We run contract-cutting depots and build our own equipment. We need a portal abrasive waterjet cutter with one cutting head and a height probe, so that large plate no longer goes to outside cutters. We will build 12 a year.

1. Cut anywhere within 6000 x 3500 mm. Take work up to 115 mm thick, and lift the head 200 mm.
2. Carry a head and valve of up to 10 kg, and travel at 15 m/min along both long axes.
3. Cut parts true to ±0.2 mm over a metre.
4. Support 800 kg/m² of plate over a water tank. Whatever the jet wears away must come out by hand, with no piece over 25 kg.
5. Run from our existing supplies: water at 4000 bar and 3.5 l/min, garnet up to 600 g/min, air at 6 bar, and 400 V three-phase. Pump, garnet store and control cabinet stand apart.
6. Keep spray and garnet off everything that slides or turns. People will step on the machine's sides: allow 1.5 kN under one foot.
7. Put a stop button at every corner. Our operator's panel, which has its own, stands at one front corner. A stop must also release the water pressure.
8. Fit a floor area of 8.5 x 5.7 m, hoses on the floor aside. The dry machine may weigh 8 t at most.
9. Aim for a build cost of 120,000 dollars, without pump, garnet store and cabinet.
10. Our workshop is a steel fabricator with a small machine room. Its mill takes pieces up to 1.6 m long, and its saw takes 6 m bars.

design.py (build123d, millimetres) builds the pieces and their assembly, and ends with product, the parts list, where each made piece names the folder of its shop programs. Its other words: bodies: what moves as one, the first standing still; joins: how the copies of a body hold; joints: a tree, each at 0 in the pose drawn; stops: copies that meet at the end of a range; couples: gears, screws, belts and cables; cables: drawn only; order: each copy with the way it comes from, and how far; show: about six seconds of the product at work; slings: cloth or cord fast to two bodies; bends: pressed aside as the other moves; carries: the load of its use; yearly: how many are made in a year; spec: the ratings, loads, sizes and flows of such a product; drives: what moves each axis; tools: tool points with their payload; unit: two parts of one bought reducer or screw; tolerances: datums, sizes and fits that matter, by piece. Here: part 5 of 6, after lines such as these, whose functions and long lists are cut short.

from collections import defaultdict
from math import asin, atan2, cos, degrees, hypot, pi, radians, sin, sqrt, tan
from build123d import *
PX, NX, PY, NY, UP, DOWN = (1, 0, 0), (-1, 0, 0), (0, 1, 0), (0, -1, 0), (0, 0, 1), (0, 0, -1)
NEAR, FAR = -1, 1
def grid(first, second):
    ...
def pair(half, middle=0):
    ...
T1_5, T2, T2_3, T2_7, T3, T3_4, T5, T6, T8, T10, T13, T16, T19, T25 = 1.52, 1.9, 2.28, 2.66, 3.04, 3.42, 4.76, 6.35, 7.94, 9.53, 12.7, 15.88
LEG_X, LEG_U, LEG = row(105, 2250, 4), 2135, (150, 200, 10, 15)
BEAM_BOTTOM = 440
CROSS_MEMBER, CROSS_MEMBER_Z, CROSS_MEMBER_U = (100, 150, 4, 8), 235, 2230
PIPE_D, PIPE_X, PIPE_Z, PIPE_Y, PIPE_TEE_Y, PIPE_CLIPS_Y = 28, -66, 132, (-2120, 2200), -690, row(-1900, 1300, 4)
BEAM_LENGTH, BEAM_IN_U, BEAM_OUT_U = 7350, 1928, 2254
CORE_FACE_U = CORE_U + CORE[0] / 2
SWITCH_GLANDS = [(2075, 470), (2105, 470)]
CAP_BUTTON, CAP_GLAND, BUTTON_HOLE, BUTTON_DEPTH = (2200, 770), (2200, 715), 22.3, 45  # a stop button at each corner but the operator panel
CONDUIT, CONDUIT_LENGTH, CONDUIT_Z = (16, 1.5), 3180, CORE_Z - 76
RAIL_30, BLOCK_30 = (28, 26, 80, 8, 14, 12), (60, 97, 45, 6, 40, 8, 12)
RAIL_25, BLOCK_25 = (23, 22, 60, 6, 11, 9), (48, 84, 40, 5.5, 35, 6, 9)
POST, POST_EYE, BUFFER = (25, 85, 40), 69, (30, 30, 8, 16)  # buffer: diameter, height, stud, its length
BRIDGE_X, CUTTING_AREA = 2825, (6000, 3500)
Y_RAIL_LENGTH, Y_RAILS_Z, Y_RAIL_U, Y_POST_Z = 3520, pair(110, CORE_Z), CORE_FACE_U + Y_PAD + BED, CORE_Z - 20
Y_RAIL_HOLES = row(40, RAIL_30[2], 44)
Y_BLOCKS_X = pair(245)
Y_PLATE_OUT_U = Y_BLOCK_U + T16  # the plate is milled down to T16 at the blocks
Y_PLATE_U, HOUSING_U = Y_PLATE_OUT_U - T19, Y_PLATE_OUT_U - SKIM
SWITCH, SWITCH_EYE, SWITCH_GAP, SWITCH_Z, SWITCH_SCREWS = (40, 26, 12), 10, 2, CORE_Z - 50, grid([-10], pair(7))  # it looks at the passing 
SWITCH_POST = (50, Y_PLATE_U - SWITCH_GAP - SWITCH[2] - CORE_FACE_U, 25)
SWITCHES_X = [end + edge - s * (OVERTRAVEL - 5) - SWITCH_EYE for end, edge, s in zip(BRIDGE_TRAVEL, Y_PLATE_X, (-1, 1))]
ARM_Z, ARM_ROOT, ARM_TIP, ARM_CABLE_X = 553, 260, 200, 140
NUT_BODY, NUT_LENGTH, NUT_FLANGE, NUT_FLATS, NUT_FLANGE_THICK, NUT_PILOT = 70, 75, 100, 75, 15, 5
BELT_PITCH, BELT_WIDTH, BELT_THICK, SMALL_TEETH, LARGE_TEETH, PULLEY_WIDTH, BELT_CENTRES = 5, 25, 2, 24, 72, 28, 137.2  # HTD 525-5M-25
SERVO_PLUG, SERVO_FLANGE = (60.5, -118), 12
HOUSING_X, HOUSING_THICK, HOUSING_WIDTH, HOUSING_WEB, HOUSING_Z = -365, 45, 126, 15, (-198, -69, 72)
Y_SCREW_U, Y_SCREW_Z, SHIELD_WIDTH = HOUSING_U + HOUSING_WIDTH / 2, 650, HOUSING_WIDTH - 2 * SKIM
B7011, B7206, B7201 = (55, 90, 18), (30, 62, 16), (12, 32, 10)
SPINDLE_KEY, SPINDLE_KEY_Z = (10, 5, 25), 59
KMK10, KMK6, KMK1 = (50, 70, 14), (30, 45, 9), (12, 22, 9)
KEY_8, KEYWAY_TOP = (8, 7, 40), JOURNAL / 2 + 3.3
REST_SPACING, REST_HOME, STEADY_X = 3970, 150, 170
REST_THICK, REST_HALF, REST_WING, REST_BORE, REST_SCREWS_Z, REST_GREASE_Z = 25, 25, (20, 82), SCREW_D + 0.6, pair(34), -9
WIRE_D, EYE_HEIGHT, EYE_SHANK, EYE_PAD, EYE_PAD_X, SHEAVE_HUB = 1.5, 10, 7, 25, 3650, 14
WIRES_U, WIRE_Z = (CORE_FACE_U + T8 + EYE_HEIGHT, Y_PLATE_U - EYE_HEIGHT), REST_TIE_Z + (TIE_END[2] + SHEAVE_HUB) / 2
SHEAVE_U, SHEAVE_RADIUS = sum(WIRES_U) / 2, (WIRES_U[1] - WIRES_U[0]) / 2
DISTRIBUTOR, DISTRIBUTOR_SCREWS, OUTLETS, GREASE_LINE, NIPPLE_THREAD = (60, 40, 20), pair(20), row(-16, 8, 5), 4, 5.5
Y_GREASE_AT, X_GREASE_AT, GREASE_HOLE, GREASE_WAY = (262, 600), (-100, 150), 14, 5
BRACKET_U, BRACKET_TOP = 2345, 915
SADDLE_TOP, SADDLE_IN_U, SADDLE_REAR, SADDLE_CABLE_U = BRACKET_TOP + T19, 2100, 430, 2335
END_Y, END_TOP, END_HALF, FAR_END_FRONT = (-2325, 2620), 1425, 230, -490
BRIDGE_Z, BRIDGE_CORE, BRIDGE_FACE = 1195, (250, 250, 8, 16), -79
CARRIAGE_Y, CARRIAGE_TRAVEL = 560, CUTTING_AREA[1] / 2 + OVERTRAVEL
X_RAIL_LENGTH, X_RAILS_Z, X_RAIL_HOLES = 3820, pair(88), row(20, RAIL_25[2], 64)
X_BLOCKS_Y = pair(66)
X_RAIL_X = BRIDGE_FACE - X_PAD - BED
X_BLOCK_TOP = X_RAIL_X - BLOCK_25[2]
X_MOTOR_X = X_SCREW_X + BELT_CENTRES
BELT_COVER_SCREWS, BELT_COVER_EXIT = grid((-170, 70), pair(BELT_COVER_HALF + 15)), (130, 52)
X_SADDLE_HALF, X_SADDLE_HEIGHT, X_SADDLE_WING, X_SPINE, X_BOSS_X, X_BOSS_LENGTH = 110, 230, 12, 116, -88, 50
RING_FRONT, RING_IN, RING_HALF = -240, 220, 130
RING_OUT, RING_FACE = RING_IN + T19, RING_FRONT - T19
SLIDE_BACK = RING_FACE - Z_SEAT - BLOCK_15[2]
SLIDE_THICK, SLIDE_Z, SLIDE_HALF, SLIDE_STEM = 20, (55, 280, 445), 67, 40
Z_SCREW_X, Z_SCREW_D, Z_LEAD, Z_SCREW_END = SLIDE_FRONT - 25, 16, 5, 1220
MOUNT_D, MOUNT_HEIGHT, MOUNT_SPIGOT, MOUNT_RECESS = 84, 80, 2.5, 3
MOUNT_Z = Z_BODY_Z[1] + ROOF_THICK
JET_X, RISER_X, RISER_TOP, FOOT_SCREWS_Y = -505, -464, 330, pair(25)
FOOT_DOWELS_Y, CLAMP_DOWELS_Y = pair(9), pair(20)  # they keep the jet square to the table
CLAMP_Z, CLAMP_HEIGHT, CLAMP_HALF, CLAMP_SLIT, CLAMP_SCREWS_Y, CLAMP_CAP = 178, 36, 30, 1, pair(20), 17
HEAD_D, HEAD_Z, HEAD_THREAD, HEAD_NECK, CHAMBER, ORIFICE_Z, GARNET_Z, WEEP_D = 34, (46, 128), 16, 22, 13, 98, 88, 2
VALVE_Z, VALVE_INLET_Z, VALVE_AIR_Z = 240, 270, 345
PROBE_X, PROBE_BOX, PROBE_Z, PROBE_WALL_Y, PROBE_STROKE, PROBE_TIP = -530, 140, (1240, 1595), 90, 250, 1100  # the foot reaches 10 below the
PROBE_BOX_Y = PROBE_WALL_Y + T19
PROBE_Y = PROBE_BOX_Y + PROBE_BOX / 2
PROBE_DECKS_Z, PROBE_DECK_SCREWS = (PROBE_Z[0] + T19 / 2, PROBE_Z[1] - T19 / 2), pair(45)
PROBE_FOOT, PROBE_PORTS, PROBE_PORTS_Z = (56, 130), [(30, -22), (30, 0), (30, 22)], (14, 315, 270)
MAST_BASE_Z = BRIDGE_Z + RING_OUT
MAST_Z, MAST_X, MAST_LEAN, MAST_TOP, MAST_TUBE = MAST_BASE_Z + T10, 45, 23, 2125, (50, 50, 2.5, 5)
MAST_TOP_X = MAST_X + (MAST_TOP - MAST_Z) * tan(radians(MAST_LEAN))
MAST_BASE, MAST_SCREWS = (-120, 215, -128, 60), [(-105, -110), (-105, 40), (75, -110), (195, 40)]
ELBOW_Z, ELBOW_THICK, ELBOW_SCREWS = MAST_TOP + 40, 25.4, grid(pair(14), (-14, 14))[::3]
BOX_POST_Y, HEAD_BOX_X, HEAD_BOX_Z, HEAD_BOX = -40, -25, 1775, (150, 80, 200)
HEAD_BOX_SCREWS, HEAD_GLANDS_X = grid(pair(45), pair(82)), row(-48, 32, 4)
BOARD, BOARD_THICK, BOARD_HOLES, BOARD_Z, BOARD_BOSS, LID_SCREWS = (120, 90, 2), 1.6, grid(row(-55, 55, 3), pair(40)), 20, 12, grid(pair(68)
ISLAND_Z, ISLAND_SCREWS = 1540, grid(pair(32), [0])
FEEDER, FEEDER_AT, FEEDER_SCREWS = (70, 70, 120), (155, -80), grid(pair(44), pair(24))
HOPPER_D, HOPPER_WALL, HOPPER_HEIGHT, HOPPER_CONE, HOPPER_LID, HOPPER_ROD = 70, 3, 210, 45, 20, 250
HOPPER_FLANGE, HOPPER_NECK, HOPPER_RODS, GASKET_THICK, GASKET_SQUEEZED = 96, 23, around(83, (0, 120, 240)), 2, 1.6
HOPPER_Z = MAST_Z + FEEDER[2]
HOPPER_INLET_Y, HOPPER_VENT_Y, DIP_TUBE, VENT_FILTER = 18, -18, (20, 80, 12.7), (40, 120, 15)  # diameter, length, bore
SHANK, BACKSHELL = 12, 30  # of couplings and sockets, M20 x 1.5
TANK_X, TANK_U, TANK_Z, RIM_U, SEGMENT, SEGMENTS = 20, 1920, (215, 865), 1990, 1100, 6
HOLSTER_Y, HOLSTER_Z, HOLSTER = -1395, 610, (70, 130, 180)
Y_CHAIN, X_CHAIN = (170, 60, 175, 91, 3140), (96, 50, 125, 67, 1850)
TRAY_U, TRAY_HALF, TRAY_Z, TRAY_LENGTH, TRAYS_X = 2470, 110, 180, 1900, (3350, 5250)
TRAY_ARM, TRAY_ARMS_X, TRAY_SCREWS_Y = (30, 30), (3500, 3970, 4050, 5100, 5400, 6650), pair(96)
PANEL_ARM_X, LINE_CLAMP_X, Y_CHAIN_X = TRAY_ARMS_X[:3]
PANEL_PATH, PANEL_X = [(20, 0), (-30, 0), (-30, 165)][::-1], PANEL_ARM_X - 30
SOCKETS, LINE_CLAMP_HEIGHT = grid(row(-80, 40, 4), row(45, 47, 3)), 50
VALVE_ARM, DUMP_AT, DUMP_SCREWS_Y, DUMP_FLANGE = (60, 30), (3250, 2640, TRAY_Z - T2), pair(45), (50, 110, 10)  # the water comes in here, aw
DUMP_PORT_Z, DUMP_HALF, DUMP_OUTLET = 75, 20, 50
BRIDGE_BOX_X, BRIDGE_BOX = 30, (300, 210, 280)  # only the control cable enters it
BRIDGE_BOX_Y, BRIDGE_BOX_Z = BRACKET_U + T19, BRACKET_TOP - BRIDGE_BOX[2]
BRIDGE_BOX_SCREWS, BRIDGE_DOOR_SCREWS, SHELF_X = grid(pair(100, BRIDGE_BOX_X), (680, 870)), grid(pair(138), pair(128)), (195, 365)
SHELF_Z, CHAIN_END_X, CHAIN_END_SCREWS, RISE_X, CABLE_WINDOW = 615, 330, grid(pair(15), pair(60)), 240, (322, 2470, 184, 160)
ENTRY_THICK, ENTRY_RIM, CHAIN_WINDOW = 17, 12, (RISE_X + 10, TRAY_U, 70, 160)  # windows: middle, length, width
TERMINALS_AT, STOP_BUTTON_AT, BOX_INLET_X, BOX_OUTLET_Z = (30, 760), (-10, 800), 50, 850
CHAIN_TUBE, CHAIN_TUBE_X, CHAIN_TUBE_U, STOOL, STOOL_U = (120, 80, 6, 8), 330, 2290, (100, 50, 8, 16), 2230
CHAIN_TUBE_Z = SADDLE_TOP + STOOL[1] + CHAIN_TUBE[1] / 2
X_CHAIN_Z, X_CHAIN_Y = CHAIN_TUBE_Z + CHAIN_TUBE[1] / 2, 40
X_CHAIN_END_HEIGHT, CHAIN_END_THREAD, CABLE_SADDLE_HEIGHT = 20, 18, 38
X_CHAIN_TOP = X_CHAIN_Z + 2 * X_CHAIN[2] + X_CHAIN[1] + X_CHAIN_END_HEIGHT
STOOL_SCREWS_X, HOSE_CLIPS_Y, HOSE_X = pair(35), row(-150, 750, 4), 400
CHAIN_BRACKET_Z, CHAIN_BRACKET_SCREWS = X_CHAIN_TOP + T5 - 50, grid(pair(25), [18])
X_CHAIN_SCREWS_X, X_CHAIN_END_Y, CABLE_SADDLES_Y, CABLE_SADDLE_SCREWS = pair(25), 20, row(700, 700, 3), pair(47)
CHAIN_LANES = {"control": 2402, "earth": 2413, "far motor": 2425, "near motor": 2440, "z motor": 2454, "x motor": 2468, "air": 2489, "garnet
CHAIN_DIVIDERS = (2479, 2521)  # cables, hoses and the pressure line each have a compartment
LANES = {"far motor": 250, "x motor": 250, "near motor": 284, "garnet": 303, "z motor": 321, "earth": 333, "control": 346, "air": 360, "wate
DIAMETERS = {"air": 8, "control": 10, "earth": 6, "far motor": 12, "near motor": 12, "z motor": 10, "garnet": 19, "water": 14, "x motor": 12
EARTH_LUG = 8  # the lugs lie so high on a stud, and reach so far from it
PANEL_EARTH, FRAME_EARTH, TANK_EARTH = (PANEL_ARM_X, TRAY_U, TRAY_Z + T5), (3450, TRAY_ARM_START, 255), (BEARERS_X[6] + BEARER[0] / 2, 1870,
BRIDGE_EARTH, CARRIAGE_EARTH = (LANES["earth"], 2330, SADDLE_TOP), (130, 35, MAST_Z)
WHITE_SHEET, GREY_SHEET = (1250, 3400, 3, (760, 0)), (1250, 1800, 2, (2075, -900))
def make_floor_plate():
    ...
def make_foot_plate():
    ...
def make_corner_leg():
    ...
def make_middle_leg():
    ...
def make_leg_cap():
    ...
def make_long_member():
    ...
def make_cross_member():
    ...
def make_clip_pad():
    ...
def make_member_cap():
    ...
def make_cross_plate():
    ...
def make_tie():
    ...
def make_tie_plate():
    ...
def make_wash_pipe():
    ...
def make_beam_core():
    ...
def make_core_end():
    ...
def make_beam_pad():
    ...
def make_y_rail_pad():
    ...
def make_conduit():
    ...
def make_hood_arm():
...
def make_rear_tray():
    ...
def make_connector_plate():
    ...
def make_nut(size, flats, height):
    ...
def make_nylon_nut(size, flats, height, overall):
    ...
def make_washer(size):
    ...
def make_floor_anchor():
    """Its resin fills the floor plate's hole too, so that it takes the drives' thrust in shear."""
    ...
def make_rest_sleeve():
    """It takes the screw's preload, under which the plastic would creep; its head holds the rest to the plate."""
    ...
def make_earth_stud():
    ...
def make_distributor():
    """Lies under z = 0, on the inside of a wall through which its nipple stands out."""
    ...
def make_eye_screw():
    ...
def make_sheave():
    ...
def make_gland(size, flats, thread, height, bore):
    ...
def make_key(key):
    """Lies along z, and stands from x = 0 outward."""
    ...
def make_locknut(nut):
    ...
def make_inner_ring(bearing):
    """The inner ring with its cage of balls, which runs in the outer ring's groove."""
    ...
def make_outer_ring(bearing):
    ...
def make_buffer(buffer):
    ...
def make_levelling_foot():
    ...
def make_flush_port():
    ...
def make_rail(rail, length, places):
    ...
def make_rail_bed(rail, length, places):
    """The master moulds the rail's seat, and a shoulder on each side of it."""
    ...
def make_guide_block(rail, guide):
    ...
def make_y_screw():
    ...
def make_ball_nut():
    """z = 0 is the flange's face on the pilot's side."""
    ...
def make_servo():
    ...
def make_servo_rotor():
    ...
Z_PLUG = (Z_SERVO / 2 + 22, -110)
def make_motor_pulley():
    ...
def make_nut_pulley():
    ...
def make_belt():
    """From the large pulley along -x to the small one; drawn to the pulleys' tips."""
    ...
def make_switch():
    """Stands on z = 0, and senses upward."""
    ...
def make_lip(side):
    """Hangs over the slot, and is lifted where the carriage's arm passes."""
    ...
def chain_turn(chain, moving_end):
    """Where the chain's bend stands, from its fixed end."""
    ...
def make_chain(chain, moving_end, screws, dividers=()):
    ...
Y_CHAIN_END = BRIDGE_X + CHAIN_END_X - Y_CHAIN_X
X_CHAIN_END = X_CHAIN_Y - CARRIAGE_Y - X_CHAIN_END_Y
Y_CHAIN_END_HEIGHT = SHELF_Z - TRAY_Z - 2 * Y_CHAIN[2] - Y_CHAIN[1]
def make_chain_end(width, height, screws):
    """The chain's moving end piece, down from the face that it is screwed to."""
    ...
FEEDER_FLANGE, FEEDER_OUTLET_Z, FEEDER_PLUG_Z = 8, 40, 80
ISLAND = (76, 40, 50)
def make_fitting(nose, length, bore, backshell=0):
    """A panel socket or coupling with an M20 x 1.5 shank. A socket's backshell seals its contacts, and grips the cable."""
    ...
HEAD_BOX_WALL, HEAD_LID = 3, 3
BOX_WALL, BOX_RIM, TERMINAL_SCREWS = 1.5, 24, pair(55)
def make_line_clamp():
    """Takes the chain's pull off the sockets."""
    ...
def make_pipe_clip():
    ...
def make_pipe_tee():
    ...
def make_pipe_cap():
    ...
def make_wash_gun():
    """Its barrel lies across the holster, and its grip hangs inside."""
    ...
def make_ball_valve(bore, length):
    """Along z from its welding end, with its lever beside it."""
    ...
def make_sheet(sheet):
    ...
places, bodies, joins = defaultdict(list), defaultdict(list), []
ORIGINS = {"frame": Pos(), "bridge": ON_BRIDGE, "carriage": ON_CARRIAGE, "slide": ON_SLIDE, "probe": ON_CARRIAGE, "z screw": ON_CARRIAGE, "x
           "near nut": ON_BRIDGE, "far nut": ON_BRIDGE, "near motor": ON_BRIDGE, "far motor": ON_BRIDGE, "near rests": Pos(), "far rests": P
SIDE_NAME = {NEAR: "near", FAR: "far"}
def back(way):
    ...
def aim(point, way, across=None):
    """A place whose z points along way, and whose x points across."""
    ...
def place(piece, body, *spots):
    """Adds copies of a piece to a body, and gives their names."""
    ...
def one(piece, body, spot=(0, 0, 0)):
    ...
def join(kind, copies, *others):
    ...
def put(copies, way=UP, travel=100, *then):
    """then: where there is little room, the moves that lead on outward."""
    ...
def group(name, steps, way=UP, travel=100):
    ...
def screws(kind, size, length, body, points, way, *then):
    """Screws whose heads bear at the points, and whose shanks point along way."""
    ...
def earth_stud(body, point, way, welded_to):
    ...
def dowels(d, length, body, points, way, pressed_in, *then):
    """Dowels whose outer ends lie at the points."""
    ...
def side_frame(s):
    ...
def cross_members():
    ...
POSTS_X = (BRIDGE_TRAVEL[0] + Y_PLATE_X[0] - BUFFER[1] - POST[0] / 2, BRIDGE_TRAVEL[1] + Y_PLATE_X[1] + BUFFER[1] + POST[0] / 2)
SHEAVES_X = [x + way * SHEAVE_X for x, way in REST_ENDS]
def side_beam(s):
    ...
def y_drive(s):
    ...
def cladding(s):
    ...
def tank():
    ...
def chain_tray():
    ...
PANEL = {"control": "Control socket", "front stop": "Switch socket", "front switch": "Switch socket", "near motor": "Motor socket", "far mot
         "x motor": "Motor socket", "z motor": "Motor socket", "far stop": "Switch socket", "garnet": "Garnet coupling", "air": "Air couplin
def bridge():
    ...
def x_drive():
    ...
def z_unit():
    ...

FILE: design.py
def cutting_head():
    jet = (JET_X, 0, 0)
    clamp, cap = one("Head clamp", "slide", (JET_X, 0, CLAMP_Z)), one("Clamp cap", "slide", (JET_X, 0, CLAMP_Z))
    tube, focus, collet = one("Nozzle tube", "slide", jet), one("Focusing tube", "slide", jet), one("Collet", "slide", jet)
    join("clamp", tube, clamp, cap)
    join("clamp", focus, collet)
    holder = [put(one("Head riser", "slide", (RISER_X, 0, 0))), put(clamp, NX), screws("Cap screw", 6, 30, "slide", [(RISER_X + T19, 0, z) for z in pair(10, CLAMP_Z)], NX),
              dowels(6, 24, "slide", [(RISER_X + 13, y, CLAMP_Z) for y in CLAMP_DOWELS_Y], NX, clamp),
              put(one("Slide foot", "slide", (0, 0, SLIDE_Z[0])), DOWN), screws("Cap screw", 8, 35, "slide", [(RISER_X + T19 / 2, y, SLIDE_Z[0] - T19) for y in FOOT_SCREWS_Y], UP),
              dowels(6, 24, "slide", [(RISER_X + T19 / 2, y, SLIDE_Z[0] - 13) for y in FOOT_DOWELS_Y], UP, "Head riser-1")]
    head = [put(one("Head body", "slide", jet)), put(one("Mixing chamber", "slide", jet), UP, 60), put(one("Set screw M5x10", "slide", aim((JET_X, CHAMBER / 2 + 9, GARNET_Z), PY)), PY, 20),
            put(one("Orifice", "slide", jet), UP, 40), put(tube, UP, 30), put(focus, DOWN, 40), put(collet, DOWN, 60), put(one("Nozzle nut", "slide", jet), DOWN, 70),
            put(one("Garnet barb", "slide", aim((JET_X, -HEAD_D / 2, GARNET_Z), NY)), NY, 20), put(one("Jet valve", "slide", jet), UP, 30)]
    return [*group("head holder", holder, NX, 300), screws("Cap screw", 8, 35, "slide", [(SLIDE_BACK - SLIDE_THICK / 2, y, SLIDE_Z[0] - T19) for y in FOOT_SCREWS_Y], UP),
            dowels(6, 24, "slide", [(SLIDE_BACK - SLIDE_THICK / 2, y, SLIDE_Z[0] - 13) for y in FOOT_DOWELS_Y], UP, "Z slide-1"),
            *group("head", head, NX, 200), put(cap, NX), screws("Cap screw", 6, 30, "slide", [(JET_X - CLAMP_CAP, y, CLAMP_Z) for y in CLAMP_SCREWS_Y], PX)]


def probe():
    base = (PROBE_X, PROBE_Y, PROBE_Z[0] + T19)
    unit = [put(one("Probe floor", "carriage", (PROBE_X, PROBE_Y, PROBE_DECKS_Z[0]))), put([one("Probe cylinder", "carriage", base), one("Probe rod", "probe", base)], UP, 100),
            put(one("Probe foot", "probe", (PROBE_X, PROBE_Y, PROBE_TIP)), DOWN, 30)]
    return [*group("probe", unit, PY, 200), put(one("Probe roof", "carriage", (PROBE_X, PROBE_Y, PROBE_DECKS_Z[1])), UP, 50),
            screws("Cap screw", 6, 30, "carriage", [(PROBE_X + x, PROBE_WALL_Y, z) for x, z in grid(PROBE_DECK_SCREWS, PROBE_DECKS_Z)], PY),
            put(one("Probe cover", "carriage", (PROBE_X, PROBE_Y, 0)), PY, 200),
            screws("Button screw", 4, 10, "carriage", [(PROBE_X + x, PROBE_BOX_Y + PROBE_BOX, z) for x, z in grid(PROBE_DECK_SCREWS, PROBE_DECKS_Z)], NY)]


ELBOW_X, GLASS_Z = MAST_TOP_X + 15 + T10 / 2, HOPPER_Z + HOPPER_CONE - 4 + GASKET_SQUEEZED
LID_TOP, HEAD_GLAND_Y = GLASS_Z + HOPPER_HEIGHT + GASKET_SQUEEZED + HOPPER_LID, BOX_POST_Y - HEAD_BOX[1] / 2


def mast():
    base, tube = one("Mast base", "carriage", (0, 0, MAST_BASE_Z)), one("Mast", "carriage", Pos(MAST_X, 0, MAST_Z) * Rot(0, MAST_LEAN, 0))
    cap, tee = one("Mast cap", "carriage", (MAST_TOP_X, 0, MAST_TOP)), one("Mast tee", "carriage", (ELBOW_X - T10 / 2, 0, MAST_TOP + T6))
    post = one("Box post", "carriage", (HEAD_BOX_X, BOX_POST_Y + T6 / 2, 0))
    join("weld", [tube, post], base)
    join("weld", [tube, tee], cap)
    x, y = FEEDER_AT
    gaskets = place("Hopper gasket", "carriage", *[(x, y, z) for z in pair((HOPPER_HEIGHT + GASKET_SQUEEZED) / 2, GLASS_Z + HOPPER_HEIGHT / 2)])
    glands = [(HEAD_BOX_X + a, HEAD_GLAND_Y, HEAD_BOX_Z - HEAD_BOX[2] / 2) for a in HEAD_GLANDS_X]
    lid = [put(one("Hopper lid", "carriage", (x, y, LID_TOP - HOPPER_LID))), put(one("Garnet coupling", "carriage", (x, y + HOPPER_INLET_Y, LID_TOP)), UP, 20),
           put(one("Dip tube", "carriage", (x, y + HOPPER_INLET_Y, LID_TOP - SHANK)), DOWN, 20)]
    hopper = [put(one("Hopper cone", "carriage", (x, y, HOPPER_Z))), put(place("Tie rod", "carriage", *[(x + a, y + b, HOPPER_Z + HOPPER_CONE - 12 + HOPPER_ROD) for a, b in HOPPER_RODS]), UP, 20),
              put(gaskets[0], UP, 250), put(one("Hopper glass", "carriage", (x, y, GLASS_Z)), UP, 250), put(gaskets[1], UP, 40), *group("hopper lid", lid, UP, 120),
              put(place("Nut M5", "carriage", *[(x + a, y + b, LID_TOP) for a, b in HOPPER_RODS]), UP, 15), put(one("Vent filter", "carriage", (x, y + HOPPER_VENT_Y, LID_TOP)), UP, 20)]
    board_y = BOX_POST_Y - BOARD_BOSS
    return [*group("mast", [put(base), put(tube), put(cap), put(tee), put(post, NY), earth_stud("carriage", CARRIAGE_EARTH, UP, base)], UP),
            screws("Cap screw", 8, 20, "carriage", [(a, b, MAST_Z) for a, b in MAST_SCREWS], DOWN),
            put(one("Elbow block", "carriage", (ELBOW_X, 0, ELBOW_Z)), PX), screws("Cap screw", 6, 35, "carriage", [(ELBOW_X + ELBOW_THICK, b, ELBOW_Z + z) for b, z in ELBOW_SCREWS], NX),
            put(one("Metering unit", "carriage", (x, y, MAST_Z)), NY, 200), screws("Cap screw", 6, 16, "carriage", [(x + a, y + b, MAST_Z + FEEDER_FLANGE) for a, b in FEEDER_SCREWS], DOWN),
            *group("hopper", hopper, UP, 100),
            put(one("Valve island", "carriage", (HEAD_BOX_X, BOX_POST_Y, ISLAND_Z)), NY, 200),
            screws("Cap screw", 5, 45, "carriage", [(HEAD_BOX_X + a, BOX_POST_Y - ISLAND[1], ISLAND_Z + z) for a, z in ISLAND_SCREWS], PY),
            put(one("Head box", "carriage", (HEAD_BOX_X, BOX_POST_Y, HEAD_BOX_Z)), NY, 200),
            screws("Button screw", 5, 12, "carriage", [(HEAD_BOX_X + a, BOX_POST_Y + T6, HEAD_BOX_Z + z) for a, z in HEAD_BOX_SCREWS], NY),
            put(place("Gland", "carriage", *[aim(p, DOWN) for p in glands]), DOWN, 15),
            put(place("Gland nut", "carriage", *[(a, b, z + HEAD_BOX_WALL) for a, b, z in glands]), UP, 25, (0, -200, 0)),
            put(one("Head board", "carriage", aim((HEAD_BOX_X, board_y, HEAD_BOX_Z + BOARD_Z), NY)), NY, 100),
            screws("Cap screw", 3, 8, "carriage", [(HEAD_BOX_X + a, board_y - BOARD_THICK, HEAD_BOX_Z + BOARD_Z + z) for a, z in BOARD_HOLES], PY),
            put(one("Head box lid", "carriage", (HEAD_BOX_X, BOX_POST_Y - HEAD_BOX[1] + HEAD_LID, HEAD_BOX_Z)), NY, 50),
            screws("Button screw", 4, 10, "carriage", [(HEAD_BOX_X + a, BOX_POST_Y - HEAD_BOX[1], HEAD_BOX_Z + z) for a, z in LID_SCREWS], PY)]


def bridge_services():
    front, middle = BRIDGE_BOX_Y + BRIDGE_BOX[1], BRIDGE_BOX_Z + BRIDGE_BOX[2] / 2
    door = [put(one("Bridge box door", "bridge", (0, front, 0))), put(one("Stop button", "bridge", aim((STOP_BUTTON_AT[0], front, STOP_BUTTON_AT[1]), PY)), PY, 60),
            put(one("Stop button nut", "bridge", aim((STOP_BUTTON_AT[0], front - BOX_WALL, STOP_BUTTON_AT[1]), NY)), NY, 60)]
    rear = CHAIN_TUBE_X + CHAIN_TUBE[0] / 2
    chain = [one("X chain", "bridge", Pos(CHAIN_TUBE_X, X_CHAIN_Y, X_CHAIN_Z) * Rot(0, 0, -90)), one("X chain end", "carriage", Pos(CHAIN_TUBE_X, X_CHAIN_END_Y, X_CHAIN_TOP) * Rot(0, 0, -90))]
    box, wall, shelf = [put(one("Bridge box", "bridge", (0, BRIDGE_BOX_Y, 0)))], BRIDGE_BOX_X + BRIDGE_BOX[0] / 2, SHELF_Z + T10
    for point, way in (((BOX_INLET_X, CHAIN_LANES["control"], BRIDGE_BOX_Z), DOWN), ((wall, CHAIN_LANES["control"], BOX_OUTLET_Z), PX)):
        box += [put(one("Motor gland", "bridge", aim(point, way)), way, 15),
                put(one("Motor gland nut", "bridge", aim(Vector(point) - Vector(way) * BOX_WALL, back(way))), back(way), 35, (0, 300, 0))]
    return [screws("Button screw", 6, 25, "bridge", [(CHAIN_END_X + x, TRAY_U + y, shelf) for x, y in CHAIN_END_SCREWS], DOWN),
            put(one("Lower entry plate", "bridge", (0, 0, shelf)), PY, 300),
            screws("Button screw", 5, 25, "bridge", [(x, y, SHELF_Z) for x, y in entry_screws(CHAIN_WINDOW)], UP),
            *group("bridge box", box, PY, 400),
            screws("Cap screw", 10, 16, "bridge", [(x, BRIDGE_BOX_Y + BOX_WALL, z) for x, z in BRIDGE_BOX_SCREWS], NY),
            put(one("Upper entry plate", "bridge", (0, 0, SADDLE_TOP)), PX, 250),
            screws("Button screw", 5, 25, "bridge", [(x, y, SADDLE_TOP + ENTRY_THICK) for x, y in entry_screws(CABLE_WINDOW)], DOWN),
            put(place("Motor gland", "bridge", *[(LANES[f"{SIDE_NAME[s]} motor"], s * SADDLE_CABLE_U, SADDLE_TOP) for s in (NEAR, FAR)]), UP, 15),
            put(one("Terminal strip", "bridge", (TERMINALS_AT[0], BRIDGE_BOX_Y + 12, TERMINALS_AT[1])), PY, 300),
            screws("Button screw", 5, 10, "bridge", [(TERMINALS_AT[0] + x, BRIDGE_BOX_Y + 13, TERMINALS_AT[1]) for x in TERMINAL_SCREWS], NY),
            *group("door", door, PY, 150), screws("Button screw", 6, 8, "bridge", [(BRIDGE_BOX_X + x, front, middle + z) for x, z in BRIDGE_DOOR_SCREWS], NY),
            put(one("Chain tube", "bridge", (CHAIN_TUBE_X, 0, CHAIN_TUBE_Z)), PX, 200),
            {**screws("Cap screw", 8, 16, "bridge", [(CHAIN_TUBE_X + x, y, SADDLE_TOP + STOOL[1] + CHAIN_TUBE[2]) for x, y in grid(STOOL_SCREWS_X, pair(STOOL_U))], DOWN), "travel": 100},
            put(one("Chain bracket", "carriage", (RING_OUT, 0, CHAIN_BRACKET_Z)), PX, 200),
            screws("Cap screw", 8, 20, "carriage", [(RING_OUT + T5, y, CHAIN_BRACKET_Z + z) for y, z in CHAIN_BRACKET_SCREWS], NX), put(chain, PX, 200),
            screws("Button screw", 6, 12, "bridge", [(CHAIN_TUBE_X + x, X_CHAIN_Y, X_CHAIN_Z + 4) for x in X_CHAIN_SCREWS_X], DOWN),
            screws("Button screw", 6, 20, "carriage", [(CHAIN_TUBE_X + x, X_CHAIN_END_Y, X_CHAIN_TOP + T5) for x in X_CHAIN_SCREWS_X], DOWN),
            put(place("Cable saddle", "bridge", *[(CHAIN_TUBE_X, y, X_CHAIN_Z) for y in CABLE_SADDLES_Y]), PX, 150),
            screws("Cap screw", 6, 45, "bridge", [(CHAIN_TUBE_X + x, y, X_CHAIN_Z + CABLE_SADDLE_HEIGHT) for x, y in grid(CABLE_SADDLE_SCREWS, CABLE_SADDLES_Y)], DOWN),
            put(place("Hose clip", "bridge", *[(rear, y, CHAIN_TUBE_Z) for y in HOSE_CLIPS_Y]), PX),
            screws("Button screw", 6, 8, "bridge", [(rear + 2, y, CHAIN_TUBE_Z + 18) for y in HOSE_CLIPS_Y], NX)]


# Screws on whatever turns or travels go in with medium thread locker; the head's stainless threads get anti-seize.
order = side_frame(NEAR) + side_frame(FAR) + cross_members()
for side in (NEAR, FAR):
    order += side_beam(side) + y_drive(side) + cladding(side)
order += tank() + chain_tray() + bridge() + x_drive() + z_unit() + cutting_head() + probe() + mast() + bridge_services()


# ================================================================ Cables and hoses

def run(body, radius, *corners):
    """Points and directions along straights that are joined by bends of this radius."""
    points = [Vector(*corner) + ORIGINS[body].position for corner in corners]
    ways = [(b - a).normalized() for a, b in zip(points, points[1:])]
    marks = [(points[0], ways[0])]
    for corner, before, after in zip(points[1:], ways, ways[1:]):
        half = radians(before.get_angle(after)) / 2
        if half > 0.001:
            reach, inward = radius * tan(half), (after - before).normalized()
            marks += [(corner - before * reach, before), (corner + inward * radius * (1 / cos(half) - 1), (before + after).normalized()), (corner + after * reach, after)]
    marks.append((points[-1], ways[-1]))
    kept = [mark for mark, last in zip(marks, [None] + marks) if last is None or (mark[0] - last[0]).length > 1]
    return [[body, [round(v, 1) for v in point], [round(v, 3) for v in way]] for point, way in kept]


def sweep_through(body, *marks):
    """A free loop: points with their directions."""
    return [[body, [round(v, 1) for v in Vector(*point) + ORIGINS[body].position], [round(v, 3) for v in Vector(*way).normalized()]] for point, way in marks]

def socket_of(line):
    """Where a line leaves the back of the connector plate."""
    y, z = SOCKETS[list(PANEL).index(line)]
    return PANEL_X + SHANK + BACKSHELL * PANEL[line].endswith("socket"), TRAY_U + y, TRAY_Z + z


def bend_of(line):
    return 3.2 * DIAMETERS[line]


def up_the_y_chain(line):
    """From the connector plate or the dump valve, through the line clamp and the Y chain to its moving end."""
    lane, low = CHAIN_LANES[line], TRAY_Z + Y_CHAIN[1] / 2
    far, high = Y_CHAIN_X + chain_turn(Y_CHAIN, Y_CHAIN_END) + Y_CHAIN[2], low + 2 * Y_CHAIN[2]
    if line == "water":
        x, y, z = DUMP_AT[0] + DUMP_OUTLET, DUMP_AT[1], DUMP_AT[2] + DUMP_PORT_Z
        start = [(x, y, z), (PANEL_X + 90, y, z), (PANEL_X + 250, lane, z), (LINE_CLAMP_X - 70, lane, low)]
    else:
        x, y, z = (PANEL_EARTH[0] + EARTH_LUG, PANEL_EARTH[1], PANEL_EARTH[2] + EARTH_LUG) if line == "earth" else socket_of(line)
        start = [(x, y, z), (PANEL_X + 130, y, z), (LINE_CLAMP_X - 130, lane, low)]
    return run("frame", Y_CHAIN[2], *start, (far, lane, low), (far, lane, high), (BRIDGE_X + CHAIN_END_X + 200, lane, high))


Y_CHAIN_HIGH = TRAY_Z + Y_CHAIN[1] / 2 + 2 * Y_CHAIN[2]


def to_the_bridge(line, z, *corners):
    """On up through the shelf and the saddle, behind the bridge box."""
    x, y = LANES[line], CHAIN_LANES[line]
    return up_the_y_chain(line) + run("bridge", bend_of(line), (CHAIN_END_X, y, Y_CHAIN_HIGH), (RISE_X, y, Y_CHAIN_HIGH), (RISE_X, y, SHELF_Z + 60), (x, y, BRACKET_TOP - 50), (x, y, z), *corners)


def down_to_a_y_motor(line, s):
    level, notch, plug = Y_SCREW_Z - BELT_CENTRES + SERVO_PLUG[0], s * (Y_SCREW_U + 54), HOUSING_X + HOUSING_THICK - HOUSING_WEB + SERVO_PLUG[1] + 13
    u, low = s * SADDLE_CABLE_U, ARM_Z - 6
    return [(LANES[line], u, BRACKET_TOP - 40), (ARM_CABLE_X, u, ARM_Z + 110), (ARM_CABLE_X, u, low), (ARM_CABLE_X, notch, low), (ARM_CABLE_X - 55, notch, low), (ARM_CABLE_X - 100, notch, level),
            (HOUSING_X + 5, notch, level), (plug + 20, s * Y_SCREW_U, level), (plug, s * Y_SCREW_U, level)]


X_CHAIN_LOW = X_CHAIN_Z + X_CHAIN[1] / 2
X_CHAIN_HIGH = X_CHAIN_LOW + 2 * X_CHAIN[2]


def through_the_x_chain(line, *corners):
    """From the X chain's fixed end along the tube, round its bend and up onto the carriage."""
    x, near = LANES[line], X_CHAIN_Y - chain_turn(X_CHAIN, X_CHAIN_END) - X_CHAIN[2]
    return (run("bridge", X_CHAIN[2], (x, X_CHAIN_Y, X_CHAIN_LOW), (x, near, X_CHAIN_LOW), (x, near, X_CHAIN_HIGH), (x, CARRIAGE_Y - 200, X_CHAIN_HIGH))
            + run("carriage", bend_of(line), (x, X_CHAIN_END_Y, X_CHAIN_HIGH), (x, 125, X_CHAIN_HIGH), *corners))


def to_the_carriage(line, *corners):
    return to_the_bridge(line, X_CHAIN_LOW, (LANES[line], 2 * X_CHAIN_Y, X_CHAIN_LOW)) + through_the_x_chain(line, *corners)


SIGNALS, TRACK_Z = [line for line, piece in PANEL.items() if piece == "Switch socket"], TRAY_Z + 20


def track_of(line):
    return 2330 - 8 * SIGNALS.index(line)


def along_the_base(line, *corners):
    """On from the last corner, along the far side's base, and into its socket from behind."""
    # It is strapped to the base every 500, and the straps aren't drawn
    (x, y, z), track, turn = socket_of(line), track_of(line), PANEL_X + 80 + 15 * SIGNALS.index(line)
    return run("frame", 20, *corners, (turn, track, TRACK_Z), (turn, track, z), (turn, y, z), (x, y, z))


def switch_cable(line, inside, gland, shift):
    """From a switch out through the front cap, round the cross member's end and under it to the far side."""
    x, low, track = shift - 22, PIPE_Z + shift, track_of(line)
    return along_the_base(line, *inside, (35, -gland[0], gland[1]), (-60, -gland[0], gland[1]), (shift - 60, -2130, 400), (x, -2250, 335), (x, -2250, low), (x, track, low), (300, track, TRACK_Z))


def stop_cable(line, x, s, way, *corners):
    """From a stop button's back, out through the gland under it."""
    u, (high, low) = s * CAP_BUTTON[0], (CAP_BUTTON[1], CAP_GLAND[1])
    inside = x - way * (BUTTON_DEPTH + 30)
    return along_the_base(line, (x - way * BUTTON_DEPTH, u, high), (inside, u, high), (inside, u, low), (x + way * 50, u, low), *corners)


def stop_cables():
    front, tail, rear, u = -T3, BEAM_LENGTH + T3, LEG_X[3] + LEG[0] / 2 + T13 + CROSS_MEMBER[0] + 4, CAP_BUTTON[0]
    return [stop_cable("front stop", front, FAR, -1, (front - 50, track_of("front stop"), BEAM_BOTTOM), (front - 50, track_of("front stop"), TRACK_Z)),
            stop_cable("far stop", tail, FAR, 1, (tail + 50, track_of("far stop"), 490), (rear, track_of("far stop"), 415), (rear, track_of("far stop"), TRACK_Z)),
            stop_cable("near stop", tail, NEAR, 1, (tail + 50, -u, 490), (rear, -u, 415), (rear, -u, TRACK_Z), (rear, track_of("near stop"), TRACK_Z))]


def rest_wire(s, x, way):
    """From the beam's eye round a sheave of the rests to the carriage's eye: the sheave goes half as far as the bridge."""
    # One end has a rigging screw, which isn't drawn
    (inner, outer), turn, ahead = [s * u for u in WIRES_U], x - way * SHEAVE_RADIUS, (way, 0, 0)
    return (sweep_through("frame", ((EYE_PAD_X - way * 3, inner, WIRE_Z), back(ahead)))
            + sweep_through(f"{SIDE_NAME[s]} rests", ((x, inner, WIRE_Z), back(ahead)), ((turn, s * SHEAVE_U, WIRE_Z), (0, s, 0)), ((x, outer, WIRE_Z), ahead))
            + sweep_through("bridge", ((-way * 3, outer, WIRE_Z), ahead)))


def y_grease_lines(s):
    """On the plate's inside, from the distributor to the ends of the four blocks, and through the plate to the rest."""
    x, u, end, (low, high) = Y_GREASE_AT[0] - DISTRIBUTOR[0] / 2, s * (Y_PLATE_U - GREASE_LINE), Y_BLOCKS_X[1] - BLOCK_30[1] / 2, Y_RAILS_Z
    heights, steady = [Y_GREASE_AT[1] + z for z in OUTLETS], Y_SCREW_Z + REST_GREASE_Z
    lines = [[(x, u, z), (turn, u, z), (turn, u, to), (way * end, u, to)] for z, (turn, to, way) in zip(heights, ((150, low, 1), (-150, low, -1), (-150, high, -1), (150, high, 1)))]
    lines.append([(x, u, heights[4]), (STEADY_X, u, heights[4]), (STEADY_X, u, steady), (STEADY_X, s * Y_PLATE_OUT_U, steady)])
    return [run("bridge", 3.1 * GREASE_LINE, *corners) for corners in lines]


def x_grease_lines():
    """Over the saddle and down behind it, to the ends of the four blocks and to the nut's flange."""
    x, y, down, clear, end, (low, high) = RING_FRONT + GREASE_LINE, X_GREASE_AT[0] + DISTRIBUTOR[0] / 2, X_BLOCK_TOP + 6, X_RAIL_X - 4, X_BLOCKS_Y[1] - BLOCK_25[1] / 2, X_RAILS_Z
    tails = [[(down, s * 11, high), (down, s * end, high)] for s in (NEAR, FAR)]
    tails += [[(down, s * 3, 60), (clear, s * 3, 30), (clear, s * 3, -30), (down, s * 3, -60), (down, s * 3, low), (down, s * end, low)] for s in (NEAR, FAR)]
    tails.append([(down, X_SADDLE_HALF + NUT_FLANGE_THICK / 2, NUT_FLANGE / 2)])
    lines = [[(x, y, z), (x, tail[0][1], z), (down, tail[0][1], z), *tail] for z, tail in zip([X_GREASE_AT[1] + z for z in OUTLETS], tails)]
    return [run("carriage", 3.1 * GREASE_LINE, *[(a, b, BRIDGE_Z + c) for a, b, c in corners]) for corners in lines]


def earth_wires():
    """From the connector plate's stud to the frame and on to the tank, and through the chains to the bridge and on to the carriage."""
    (px, py, pz), (fx, fy, fz), (tx, ty, tz), (bx, by, bz), (cx, cy, cz) = PANEL_EARTH, FRAME_EARTH, TANK_EARTH, BRIDGE_EARTH, CARRIAGE_EARTH
    lug, bend, edge = EARTH_LUG, bend_of("earth"), TRAY_U - TRAY_HALF + 12
    return [run("frame", bend, (px, py - lug, pz + lug), (px, edge, pz + lug), (px, edge, fz), (px, fy + lug, fz), (fx + lug, fy + lug, fz)),
            run("frame", bend, (fx - lug, fy + lug, fz), (tx + lug, fy + lug, fz), (tx + lug, fy + lug, fz + 45), (tx + lug, RIM_U, fz + 45), (tx + lug, RIM_U, tz), (tx + lug, ty + lug, tz)),
            to_the_bridge("earth", bz + 55, (bx, by + 35, bz + 55), (bx, by + 35, bz + lug), (bx, by + lug, bz + lug)),
            run("bridge", bend, (bx, by - lug, bz + lug), (bx, by - 30, bz + lug), (bx, by - 30, X_CHAIN_LOW), (bx, 2 * X_CHAIN_Y, X_CHAIN_LOW))
            + through_the_x_chain("earth", (bx, 125, cz + lug), (bx, 85, cz + lug), (cx, 85, cz + lug), (cx, cy + lug, cz + lug))]


def cable(d, finish, through):
    return {"d": d, "finish": finish, "through": through}


BLACK, GREY, ORANGE, BLUE, PALE, GREEN_YELLOW = "black rubber", "grey rubber", "#e0602a plastic", "#2a62c8 plastic", "#d8d8d0 plastic", "#9ab82e plastic"
SWITCH_Y, SWITCH_TAILS_X, CONDUIT_Y = -CORE_FACE_U - SWITCH_POST[1] - SWITCH[2] / 2, [x - SWITCH[0] / 2 for x in SWITCHES_X], -CORE_FACE_U - CONDUIT[0] / 2
GLAND_X, GLAND_END, BOARD_EDGE = [HEAD_BOX_X + x for x in HEAD_GLANDS_X], HEAD_BOX_Z - HEAD_BOX[2] / 2 - 30, HEAD_BOX_Z + BOARD_Z - BOARD[1] / 2
TERMINAL_Y, ISLAND_Y, ISLAND_FRONT = CHAIN_LANES["control"], BOX_POST_Y - ISLAND[1] / 2, HEAD_BOX_X - ISLAND[0] / 2
X_PLUG_X, COVER_EXIT_Y = X_MOTOR_X + SERVO_PLUG[0], END_Y[1] + T25 + BELT_COVER_EXIT[1]
Z_PLUG_AT, INLET_AT = (Z_SCREW_X + Z_PLUG[0], 0, MOUNT_Z + MOUNT_HEIGHT - Z_PLUG[1]), (FEEDER_AT[0], FEEDER_AT[1] + HOPPER_INLET_Y)


def from_the_board(k):
    """From the board's terminals down through gland k."""
    return [(GLAND_X[k], BOX_POST_Y - BOARD_BOSS - 6, BOARD_EDGE), (GLAND_X[k], BOX_POST_Y - BOARD_BOSS - 6, BOARD_EDGE - 12), (GLAND_X[k], HEAD_GLAND_Y, BOARD_EDGE - 55), (GLAND_X[k], HEAD_GLAND_Y, GLAND_END)]


def down_to_the_probe(k, x, y, z):
    a, b = PROBE_X + PROBE_PORTS[k][0], PROBE_Y + PROBE_PORTS[k][1]
    return [(x, y, z), (x, b, PROBE_Z[1] + 45), (a, b, PROBE_Z[1] + 45), (a, b, PROBE_Z[0] + T19 + PROBE_PORTS_Z[k])]


# Supplies, all from the cabinet and pump, which stand apart with the isolator, each drive's breaker, the light barrier and the operator's panel at the near front corner.
#   Drive channels, 400 V three-phase: near Y, far Y and X servo, 2 kW, 5.9 A rated and limited to 12 A each, on hybrid cables 4 x 1.5 + 2 x 2 x 0.5 mm2
#     that carry power and the absolute encoder; Z servo, 400 W, 1.6 A and limited to 3.2 A, on 4 x 0.75 + 2 x 2 x 0.34 mm2 with its 24 V 0.4 A brake,
#     which the Z drive's brake output switches. The M23 sockets bear 30 A. After a change of belt or motor, each drive creeps onto its buffer at low torque for its zero.
#   24 V DC, 2 A, on the control cable (12 x 0.5 mm2) to the terminal strip, and on to the head board, which switches the probe's solenoid (0.1 A)
#     and the garnet meter's motor (0.6 A), and feeds the probe's position sensor (4 to 20 mA back to the cabinet, on a core of its own).
#   24 V DC, 0.1 A, on a core of its own from a safety output to the jet's solenoid, whose other lead the head board switches and reads back:
#     the jet opens only while both are on, and a switch that has stuck is seen before the next cut.
#   24 V DC, 20 mA, to each overtravel switch, which brakes both Y drives 25 before the buffers.
#   Five stop buttons, with two channels each to the safety relay: on the operator's panel, at the other three corners, and on the bridge box by the control cable.
#     The relay at once stops the pump, cuts the jet's and the head board's 24 V and vents the dump valve's pilot, so that the line bleeds to the floor drain;
#     the drives brake in 0.13 s (SS1), and then lose their torque, and the Z brake drops. If the mains fail, contacts short the motors over braking resistors.
#   Earth, 10 mm2, from the cabinet to the connector plate's stud, and from there to frame, tank, bridge and carriage; each motor has its own core.
#   Air, 6 bar, to the valve island, and from the relay's solenoid to the dump valve; garnet blown at 2 bar to the hopper;
#     water, 4000 bar and 3.5 l/min (24 kW in the jet), through the dump valve to the jet valve.
#   The pressure line is eight-layer hose (R175) in the chain and the loops, and 1/4 inch tube at the tight bends, all in a burst sleeve;
#     the couplings between them aren't drawn
cables = [
    cable(DIAMETERS["near motor"], BLACK, to_the_bridge("near motor", CHAIN_TUBE_Z, (LANES["near motor"], -SADDLE_CABLE_U, CHAIN_TUBE_Z), *down_to_a_y_motor("near motor", NEAR))),
    cable(DIAMETERS["far motor"], BLACK, to_the_bridge("far motor", SADDLE_TOP + 70, (LANES["far motor"], SADDLE_CABLE_U, SADDLE_TOP + 70), *down_to_a_y_motor("far motor", FAR))),
    cable(DIAMETERS["x motor"], BLACK, to_the_bridge("x motor", SADDLE_TOP + 55, (LANES["x motor"], COVER_EXIT_Y, SADDLE_TOP + 55), (BELT_COVER_EXIT[0], COVER_EXIT_Y, SADDLE_TOP + 55),
                                                      (BELT_COVER_EXIT[0], COVER_EXIT_Y, BRIDGE_Z - 65), (X_PLUG_X, COVER_EXIT_Y, BRIDGE_Z), (X_PLUG_X, END_Y[1] + T25 + SERVO_PLUG[1] + 13, BRIDGE_Z))),
    cable(DIAMETERS["z motor"], BLACK, to_the_carriage("z motor", (LANES["z motor"], 125, 1560))
          + sweep_through("carriage", ((220, 90, 1660), NX), ((40, 70, 1700), (-3, 0, 2)), ((-130, 30, 1800), NX), (Z_PLUG_AT, NX))),
    cable(DIAMETERS["control"], GREY, up_the_y_chain("control") + run("bridge", bend_of("control"), (CHAIN_END_X, TERMINAL_Y, Y_CHAIN_HIGH), (BOX_INLET_X, TERMINAL_Y, Y_CHAIN_HIGH), (BOX_INLET_X, TERMINAL_Y, TERMINALS_AT[1] - 24))),
    cable(DIAMETERS["control"], GREY, run("bridge", bend_of("control"), (BOX_INLET_X, TERMINAL_Y, TERMINALS_AT[1] + 24), (BOX_INLET_X, TERMINAL_Y, BOX_OUTLET_Z), (LANES["control"], TERMINAL_Y, BOX_OUTLET_Z),
                                          (LANES["control"], TERMINAL_Y, X_CHAIN_LOW), (LANES["control"], 2 * X_CHAIN_Y, X_CHAIN_LOW))
          + through_the_x_chain("control", (LANES["control"], 125, 1515), (LANES["control"], -145, 1515), (GLAND_X[2], -145, 1515), (GLAND_X[2], HEAD_GLAND_Y, 1610), *from_the_board(2)[-2::-1])),
    cable(6, GREY, run("bridge", 20, (STOP_BUTTON_AT[0], BRIDGE_BOX_Y + BRIDGE_BOX[1] - BUTTON_DEPTH, STOP_BUTTON_AT[1]), (STOP_BUTTON_AT[0], TERMINAL_Y + 90, STOP_BUTTON_AT[1]), (TERMINALS_AT[0] - 25, TERMINAL_Y + 50, TERMINALS_AT[1] + 75),
                       (TERMINALS_AT[0] - 25, TERMINAL_Y, TERMINALS_AT[1] + 75), (TERMINALS_AT[0] - 25, TERMINAL_Y, TERMINALS_AT[1] + 24))),
    cable(6, ORANGE, switch_cable("front switch", [(SWITCH_TAILS_X[0], SWITCH_Y, SWITCH_Z), (POSTS_X[0] - 50, SWITCH_Y, SWITCH_Z)], SWITCH_GLANDS[1], 0)),
    cable(6, GREY, switch_cable("rear switch", [(SWITCH_TAILS_X[1], SWITCH_Y, SWITCH_Z), (SWITCH_TAILS_X[1] - 20, SWITCH_Y, SWITCH_Z), (SWITCH_TAILS_X[1] - 70, CONDUIT_Y, CONDUIT_Z), (75, CONDUIT_Y, CONDUIT_Z)], SWITCH_GLANDS[0], 8)),
    *[cable(6, GREY, through) for through in stop_cables()],
    cable(5, GREY, run("carriage", 16, *from_the_board(1), (GLAND_X[1], HEAD_GLAND_Y, 1615), (GLAND_X[1], ISLAND_Y, 1590), (GLAND_X[1], ISLAND_Y, ISLAND_Z + ISLAND[2] / 2))),
    cable(5, GREY, run("carriage", 16, *from_the_board(3), (GLAND_X[3], HEAD_GLAND_Y, 1600), (70, FEEDER_AT[1], MAST_Z + FEEDER_PLUG_Z), (FEEDER_AT[0] - 50, FEEDER_AT[1], MAST_Z + FEEDER_PLUG_Z))),
    cable(5, GREY, run("carriage", 16, *from_the_board(0), (GLAND_X[0], HEAD_GLAND_Y, 1615), *down_to_the_probe(2, -150, HEAD_GLAND_Y, 1615))),
    cable(DIAMETERS["air"], BLUE, to_the_carriage("air", (LANES["air"], 125, 1456), (LANES["air"], -170, 1456), (HEAD_BOX_X, -170, 1456), (HEAD_BOX_X, ISLAND_Y, 1456), (HEAD_BOX_X, ISLAND_Y, ISLAND_Z - ISLAND[2] / 2))),
    cable(6, BLACK, run("carriage", 20, (ISLAND_FRONT, ISLAND_Y + 10, ISLAND_Z + 15), *down_to_the_probe(1, -175, ISLAND_Y + 10, ISLAND_Z + 15))),
    cable(6, BLACK, run("carriage", 20, (ISLAND_FRONT, ISLAND_Y + 10, ISLAND_Z - 15), *down_to_the_probe(0, -200, ISLAND_Y + 10, ISLAND_Z - 15))),
    cable(6, BLACK, run("carriage", 40, (ISLAND_FRONT, ISLAND_Y - 10, ISLAND_Z - 15), (-150, ISLAND_Y - 10, ISLAND_Z - 15), (-300, -125, 1600), (-400, -125, 1600))
          + sweep_through("slide", ((JET_X, -120, VALVE_AIR_Z + 70), DOWN), ((JET_X, -50, VALVE_AIR_Z), PY))),
    cable(DIAMETERS["garnet"], PALE, to_the_carriage("garnet", (LANES["garnet"], 125, 1780), (FEEDER_AT[0], 100, LID_TOP + 110), (*INLET_AT, LID_TOP + 110), (*INLET_AT, LID_TOP + 30))),
    cable(10, PALE, run("carriage", 50, (FEEDER_AT[0], FEEDER_AT[1] - 55, MAST_Z + FEEDER_OUTLET_Z), (FEEDER_AT[0], -200, MAST_Z + FEEDER_OUTLET_Z), (-230, -200, MAST_Z + FEEDER_OUTLET_Z), (-255, -215, 1380))
          + sweep_through("slide", ((-330, -205, GARNET_Z + 70), (-2, 0, -2)), ((-450, -150, GARNET_Z), (-1, 1, 0)), ((JET_X, -HEAD_D / 2 - 24, GARNET_Z), PY))),
    cable(DIAMETERS["water"], ORANGE, to_the_bridge("water", CHAIN_TUBE_Z, (HOSE_X, HOSE_CLIPS_Y[0] - 100, CHAIN_TUBE_Z))
          + sweep_through("carriage", ((HOSE_X + 20, -1810, 1650), UP), ((HOSE_X + 30, -1540, 2170), (0, 3, 2)), ((HOSE_X + 30, -970, 2300), (0, 10, -1)), ((HOSE_X, -400, ELBOW_Z + 10), (0, 10, -1)), ((ELBOW_X + ELBOW_THICK / 2, -44, ELBOW_Z), PY))),
    cable(DIAMETERS["water"], ORANGE, sweep_through("carriage", ((ELBOW_X + ELBOW_THICK / 2, 0, ELBOW_Z + 44), UP), ((230, 0, 2630), (-2, 0, 3)), ((-100, 0, 2780), NX), ((-480, 0, 2620), (-2, 0, -3)), ((-620, 0, 2180), DOWN))
          + sweep_through("slide", ((JET_X - 95, 0, VALVE_INLET_Z + 57), DOWN), ((JET_X - 38, 0, VALVE_INLET_Z), PX))),
    cable(19, GREY, sweep_through("frame", ((TANK_X - HOLSTER[0] / 2 - 12, HOLSTER_Y - 10, HOLSTER_Z + HOLSTER[2] - 225), DOWN), ((-170, HOLSTER_Y - 20, 150), (-1, 0, -3)))
          + run("frame", 90, *[(x, y, 10) for x, y in ((-330, -1560), (-600, -1850), (-800, -1650), (-640, -900), (-640, -250), (-170, -250), (-170, -480), (-520, -480), (-520, PIPE_TEE_Y), (-380, PIPE_TEE_Y))])
          + sweep_through("frame", ((PIPE_X - 60, PIPE_TEE_Y, PIPE_Z), PX))),
    *[cable(DIAMETERS["earth"], GREEN_YELLOW, wire) for wire in earth_wires()],
    *[cable(GREASE_LINE, PALE, through) for through in y_grease_lines(NEAR) + y_grease_lines(FAR) + x_grease_lines()],
    *[cable(WIRE_D, "stainless steel", rest_wire(s, x, way)) for s in (NEAR, FAR) for x, way in zip(SHEAVES_X, (1, -1))],
]


# ================================================================ The machine

def copies(piece, shape):
    return [spot * shape for spot in places[piece]]


if __name__ == "__main__":
    assembly = Compound(children=[
        *copies("Corner leg", make_corner_leg()),  # Corner leg
        *copies("Middle leg", make_middle_leg()),  # Middle leg
        *copies("Foot plate", make_foot_plate()),  # Foot plate
        *copies("Leg cap", make_leg_cap()),  # Leg cap
        *copies("Long member", make_long_member()),  # Long member
        *copies("Jack nut", make_nut(20, 30, 10)),  # Jack nut
        *copies("Floor plate", make_floor_plate()),  # Floor plate
        *copies("Hold-down stud", make_floor_anchor()),  # Hold-down stud
        *copies("Hold-down nut", make_nut(16, 24, 14.8)),  # Hold-down nut
        *copies("Tray arm", make_tray_arm()),  # Tray arm
        *copies("Valve arm", make_valve_arm()),  # Valve arm
        *copies("Earth stud", make_earth_stud()),  # Earth stud
        *copies("Cross member", make_cross_member()),  # Cross member
        *copies("Cross plate", make_cross_plate()),  # Cross plate
        *copies("Member cap", make_member_cap()),  # Member cap
        *copies("Pipe clip", make_pipe_clip()),  # Pipe clip
        *copies("Wash pipe", make_wash_pipe()),  # Wash pipe
        *copies("Pipe tee", make_pipe_tee()),  # Pipe tee
        *copies("Pipe cap", make_pipe_cap()),  # Pipe cap
        *copies("Clip pad", make_clip_pad()),  # Clip pad
        *copies("Tie", make_tie()),  # Tie
        *copies("Tie plate", make_tie_plate()),  # Tie plate
        *copies("Beam core", make_beam_core()),  # Beam core
        *copies("Core end", make_core_end()),  # Core end
        *copies("Y rail pad", make_y_rail_pad()),  # Y rail pad
        *copies("Beam pad", make_beam_pad()),  # Beam pad
        *copies("Hood arm", make_hood_arm()),  # Hood arm
        *copies("Anchor pad", make_anchor_pad()),  # Anchor pad
        *copies("Anchor shim", make_anchor_shim()),  # Anchor shim
        *copies("Eye pad", make_eye_pad()),  # Eye pad
        *copies("Stop post", make_stop_post()),  # Stop post
        *copies("Hood stringer", make_hood_stringer()),  # Hood stringer
        *copies("Switch post", make_switch_post()),  # Switch post
        *copies("Conduit", make_conduit()),  # Conduit
        *copies("Y rail bed", make_rail_bed(RAIL_30, Y_RAIL_LENGTH, Y_RAIL_HOLES)),  # Y rail bed
        *copies("Y rail", make_rail(RAIL_30, Y_RAIL_LENGTH, Y_RAIL_HOLES)),  # Y rail
        *copies("Y block", make_guide_block(RAIL_30, BLOCK_30)),  # Y block
        *copies("Washer M12", make_washer(12)),  # Washer M12
        *copies("Y carriage plate", make_y_carriage_plate()),  # Y carriage plate
        *copies("Far carriage plate", make_far_carriage_plate()),  # Far carriage plate
        *copies("Carriage arm", make_carriage_arm()),  # Carriage arm
        *copies("Belt hood", make_belt_hood()),  # Belt hood
        *copies("Belt baffle", make_belt_baffle()),  # Belt baffle
        *copies("Notch cover", make_notch_cover()),  # Notch cover
        *copies("Nut housing", make_nut_housing()),  # Nut housing
        *copies("Servo motor", make_servo()),  # Servo motor
        *copies("Servo rotor", make_servo_rotor()),  # Servo rotor
        *copies("Motor nut", make_nylon_nut(8, 13, 6.8, 9.2)),  # Motor nut
        *copies("Motor pulley", make_motor_pulley()),  # Motor pulley
        *copies("Outer ring 7011", make_outer_ring(B7011)),  # Outer ring 7011
        *copies("Inner ring 7011", make_inner_ring(B7011)),  # Inner ring 7011
        *copies("Bearing ring", make_bearing_ring()),  # Bearing ring
        *copies("Nut spindle", make_nut_spindle()),  # Nut spindle
        *copies("Spindle key", make_key(SPINDLE_KEY)),  # Spindle key
        *copies("Nut pulley", make_nut_pulley()),  # Nut pulley
        *copies("Locknut KMK10", make_locknut(KMK10)),  # Locknut KMK10
        *copies("Washer M8", make_washer(8)),  # Washer M8
        *copies("Belt", make_belt()),  # Belt
        *copies("Y screw", make_y_screw()),  # Y screw
        *copies("Belt guard", make_belt_guard()),  # Belt guard
        *copies("Y ball nut", make_ball_nut()),  # Y ball nut
        *copies("Screw rest", make_screw_rest()),  # Screw rest
        *copies("Rest sleeve", make_rest_sleeve()),  # Rest sleeve
        *copies("Rest plate", make_rest_plate()),  # Rest plate
        *copies("Rest tie", make_rest_tie()),  # Rest tie
        *copies("Rest tie end", make_rest_tie_end()),  # Rest tie end
        *copies("Sheave", make_sheave()),  # Sheave
        *copies("Eye screw", make_eye_screw()),  # Eye screw
        *copies("Grease distributor", make_distributor()),  # Grease distributor
        *copies("Anchor key", make_key(KEY_8)),  # Anchor key
        *copies("Screw anchor", make_screw_anchor()),  # Screw anchor
        *copies("Locknut KMK6", make_locknut(KMK6)),  # Locknut KMK6
        *copies("Buffer", make_buffer(BUFFER)),  # Buffer
        *copies("Overtravel switch", make_switch()),  # Overtravel switch
        *copies("Near tail tray", make_near_tail_tray()),  # Near tail tray
        *copies("Tail cap", make_tail_cap()),  # Tail cap
        *copies("Hood", make_hood()),  # Hood
        *copies("Nut strip", make_nut_strip()),  # Nut strip
        *copies("Seam strap", make_seam_strap()),  # Seam strap
        *copies("Lower cover", make_lower_cover()),  # Lower cover
        *copies("Near lip", make_lip(NEAR)),  # Near lip
        *copies("Lip strip", make_lip_strip()),  # Lip strip
        *copies("Gland cap", make_gland_cap()),  # Gland cap
        *copies("Gland", make_gland(16, 19, 8, 25, 10)),  # Gland
        *copies("Gland nut", make_nut(16, 19, 4)),  # Gland nut
        *copies("Far tail tray", make_far_tail_tray()),  # Far tail tray
        *copies("Far lip", make_lip(FAR)),  # Far lip
        *copies("Front cap", make_front_cap()),  # Front cap
        *copies("Tank segment", make_tank_segment()),  # Tank segment
        *copies("Tap wall", make_tap_wall()),  # Tap wall
        *copies("Front wall", make_front_wall()),  # Front wall
        *copies("Rear wall", make_rear_wall()),  # Rear wall
        *copies("Bulkhead", make_bulkhead()),  # Bulkhead
        *copies("Waler", make_waler()),  # Waler

        *copies("Wall rib", make_wall_rib()),  # Wall rib
        *copies("Flush port", make_flush_port()),  # Flush port
        *copies("Tank bearer", make_tank_bearer()),  # Tank bearer
        *copies("Foot pad", make_foot_pad()),  # Foot pad
        *copies("Port stub", make_port_stub()),  # Port stub
        *copies("Drain valve", make_ball_valve(50, 140)),  # Drain valve
        *copies("Holster", make_holster()),  # Holster
        *copies("Level tap", make_ball_valve(20, 70)),  # Level tap
        *copies("Tank foot", make_levelling_foot()),  # Tank foot
        *copies("Wear plate", make_wear_plate()),  # Wear plate
        *copies("Wear sill", make_wear_sill()),  # Wear sill
        *copies("Bed shim", make_bed_shim()),  # Bed shim
        *copies("Trestle", make_trestle()),  # Trestle
        *copies("Slat carrier", make_slat_carrier()),  # Slat carrier
        *copies("Slat", make_slat()),  # Slat
        *copies("Wash gun", make_wash_gun()),  # Wash gun
        *copies("White sheet", make_sheet(WHITE_SHEET)),  # White sheet
        *copies("Grey sheet", make_sheet(GREY_SHEET)),  # Grey sheet
        *copies("Front tray", make_front_tray()),  # Front tray
        *copies("Rear tray", make_rear_tray()),  # Rear tray
        *copies("Y chain", make_chain(Y_CHAIN, Y_CHAIN_END, TRAY_SCREWS_Y, [y - TRAY_U for y in CHAIN_DIVIDERS])),  # Y chain
        *copies("Y chain end", make_chain_end(Y_CHAIN[0], Y_CHAIN_END_HEIGHT, CHAIN_END_SCREWS)),  # Y chain end
        *copies("Air coupling", make_fitting(20, 34, 6)),  # Air coupling
        *copies("Switch socket", make_fitting(12, 12, 6, BACKSHELL)),  # Switch socket
        *copies("Motor socket", make_fitting(23, 24, 12, BACKSHELL)),  # Motor socket
        *copies("Control socket", make_fitting(23, 24, 10, BACKSHELL)),  # Control socket
        *copies("Garnet coupling", make_fitting(19, 24, 12.7)),  # Garnet coupling
        *copies("Water coupling", make_fitting(19, 30, 3.2)),  # Water coupling
        *copies("Connector plate", make_connector_plate()),  # Connector plate
        *copies("Panel nut", make_nut(20, 24, 4)),  # Panel nut
        *copies("Line clamp", make_line_clamp()),  # Line clamp
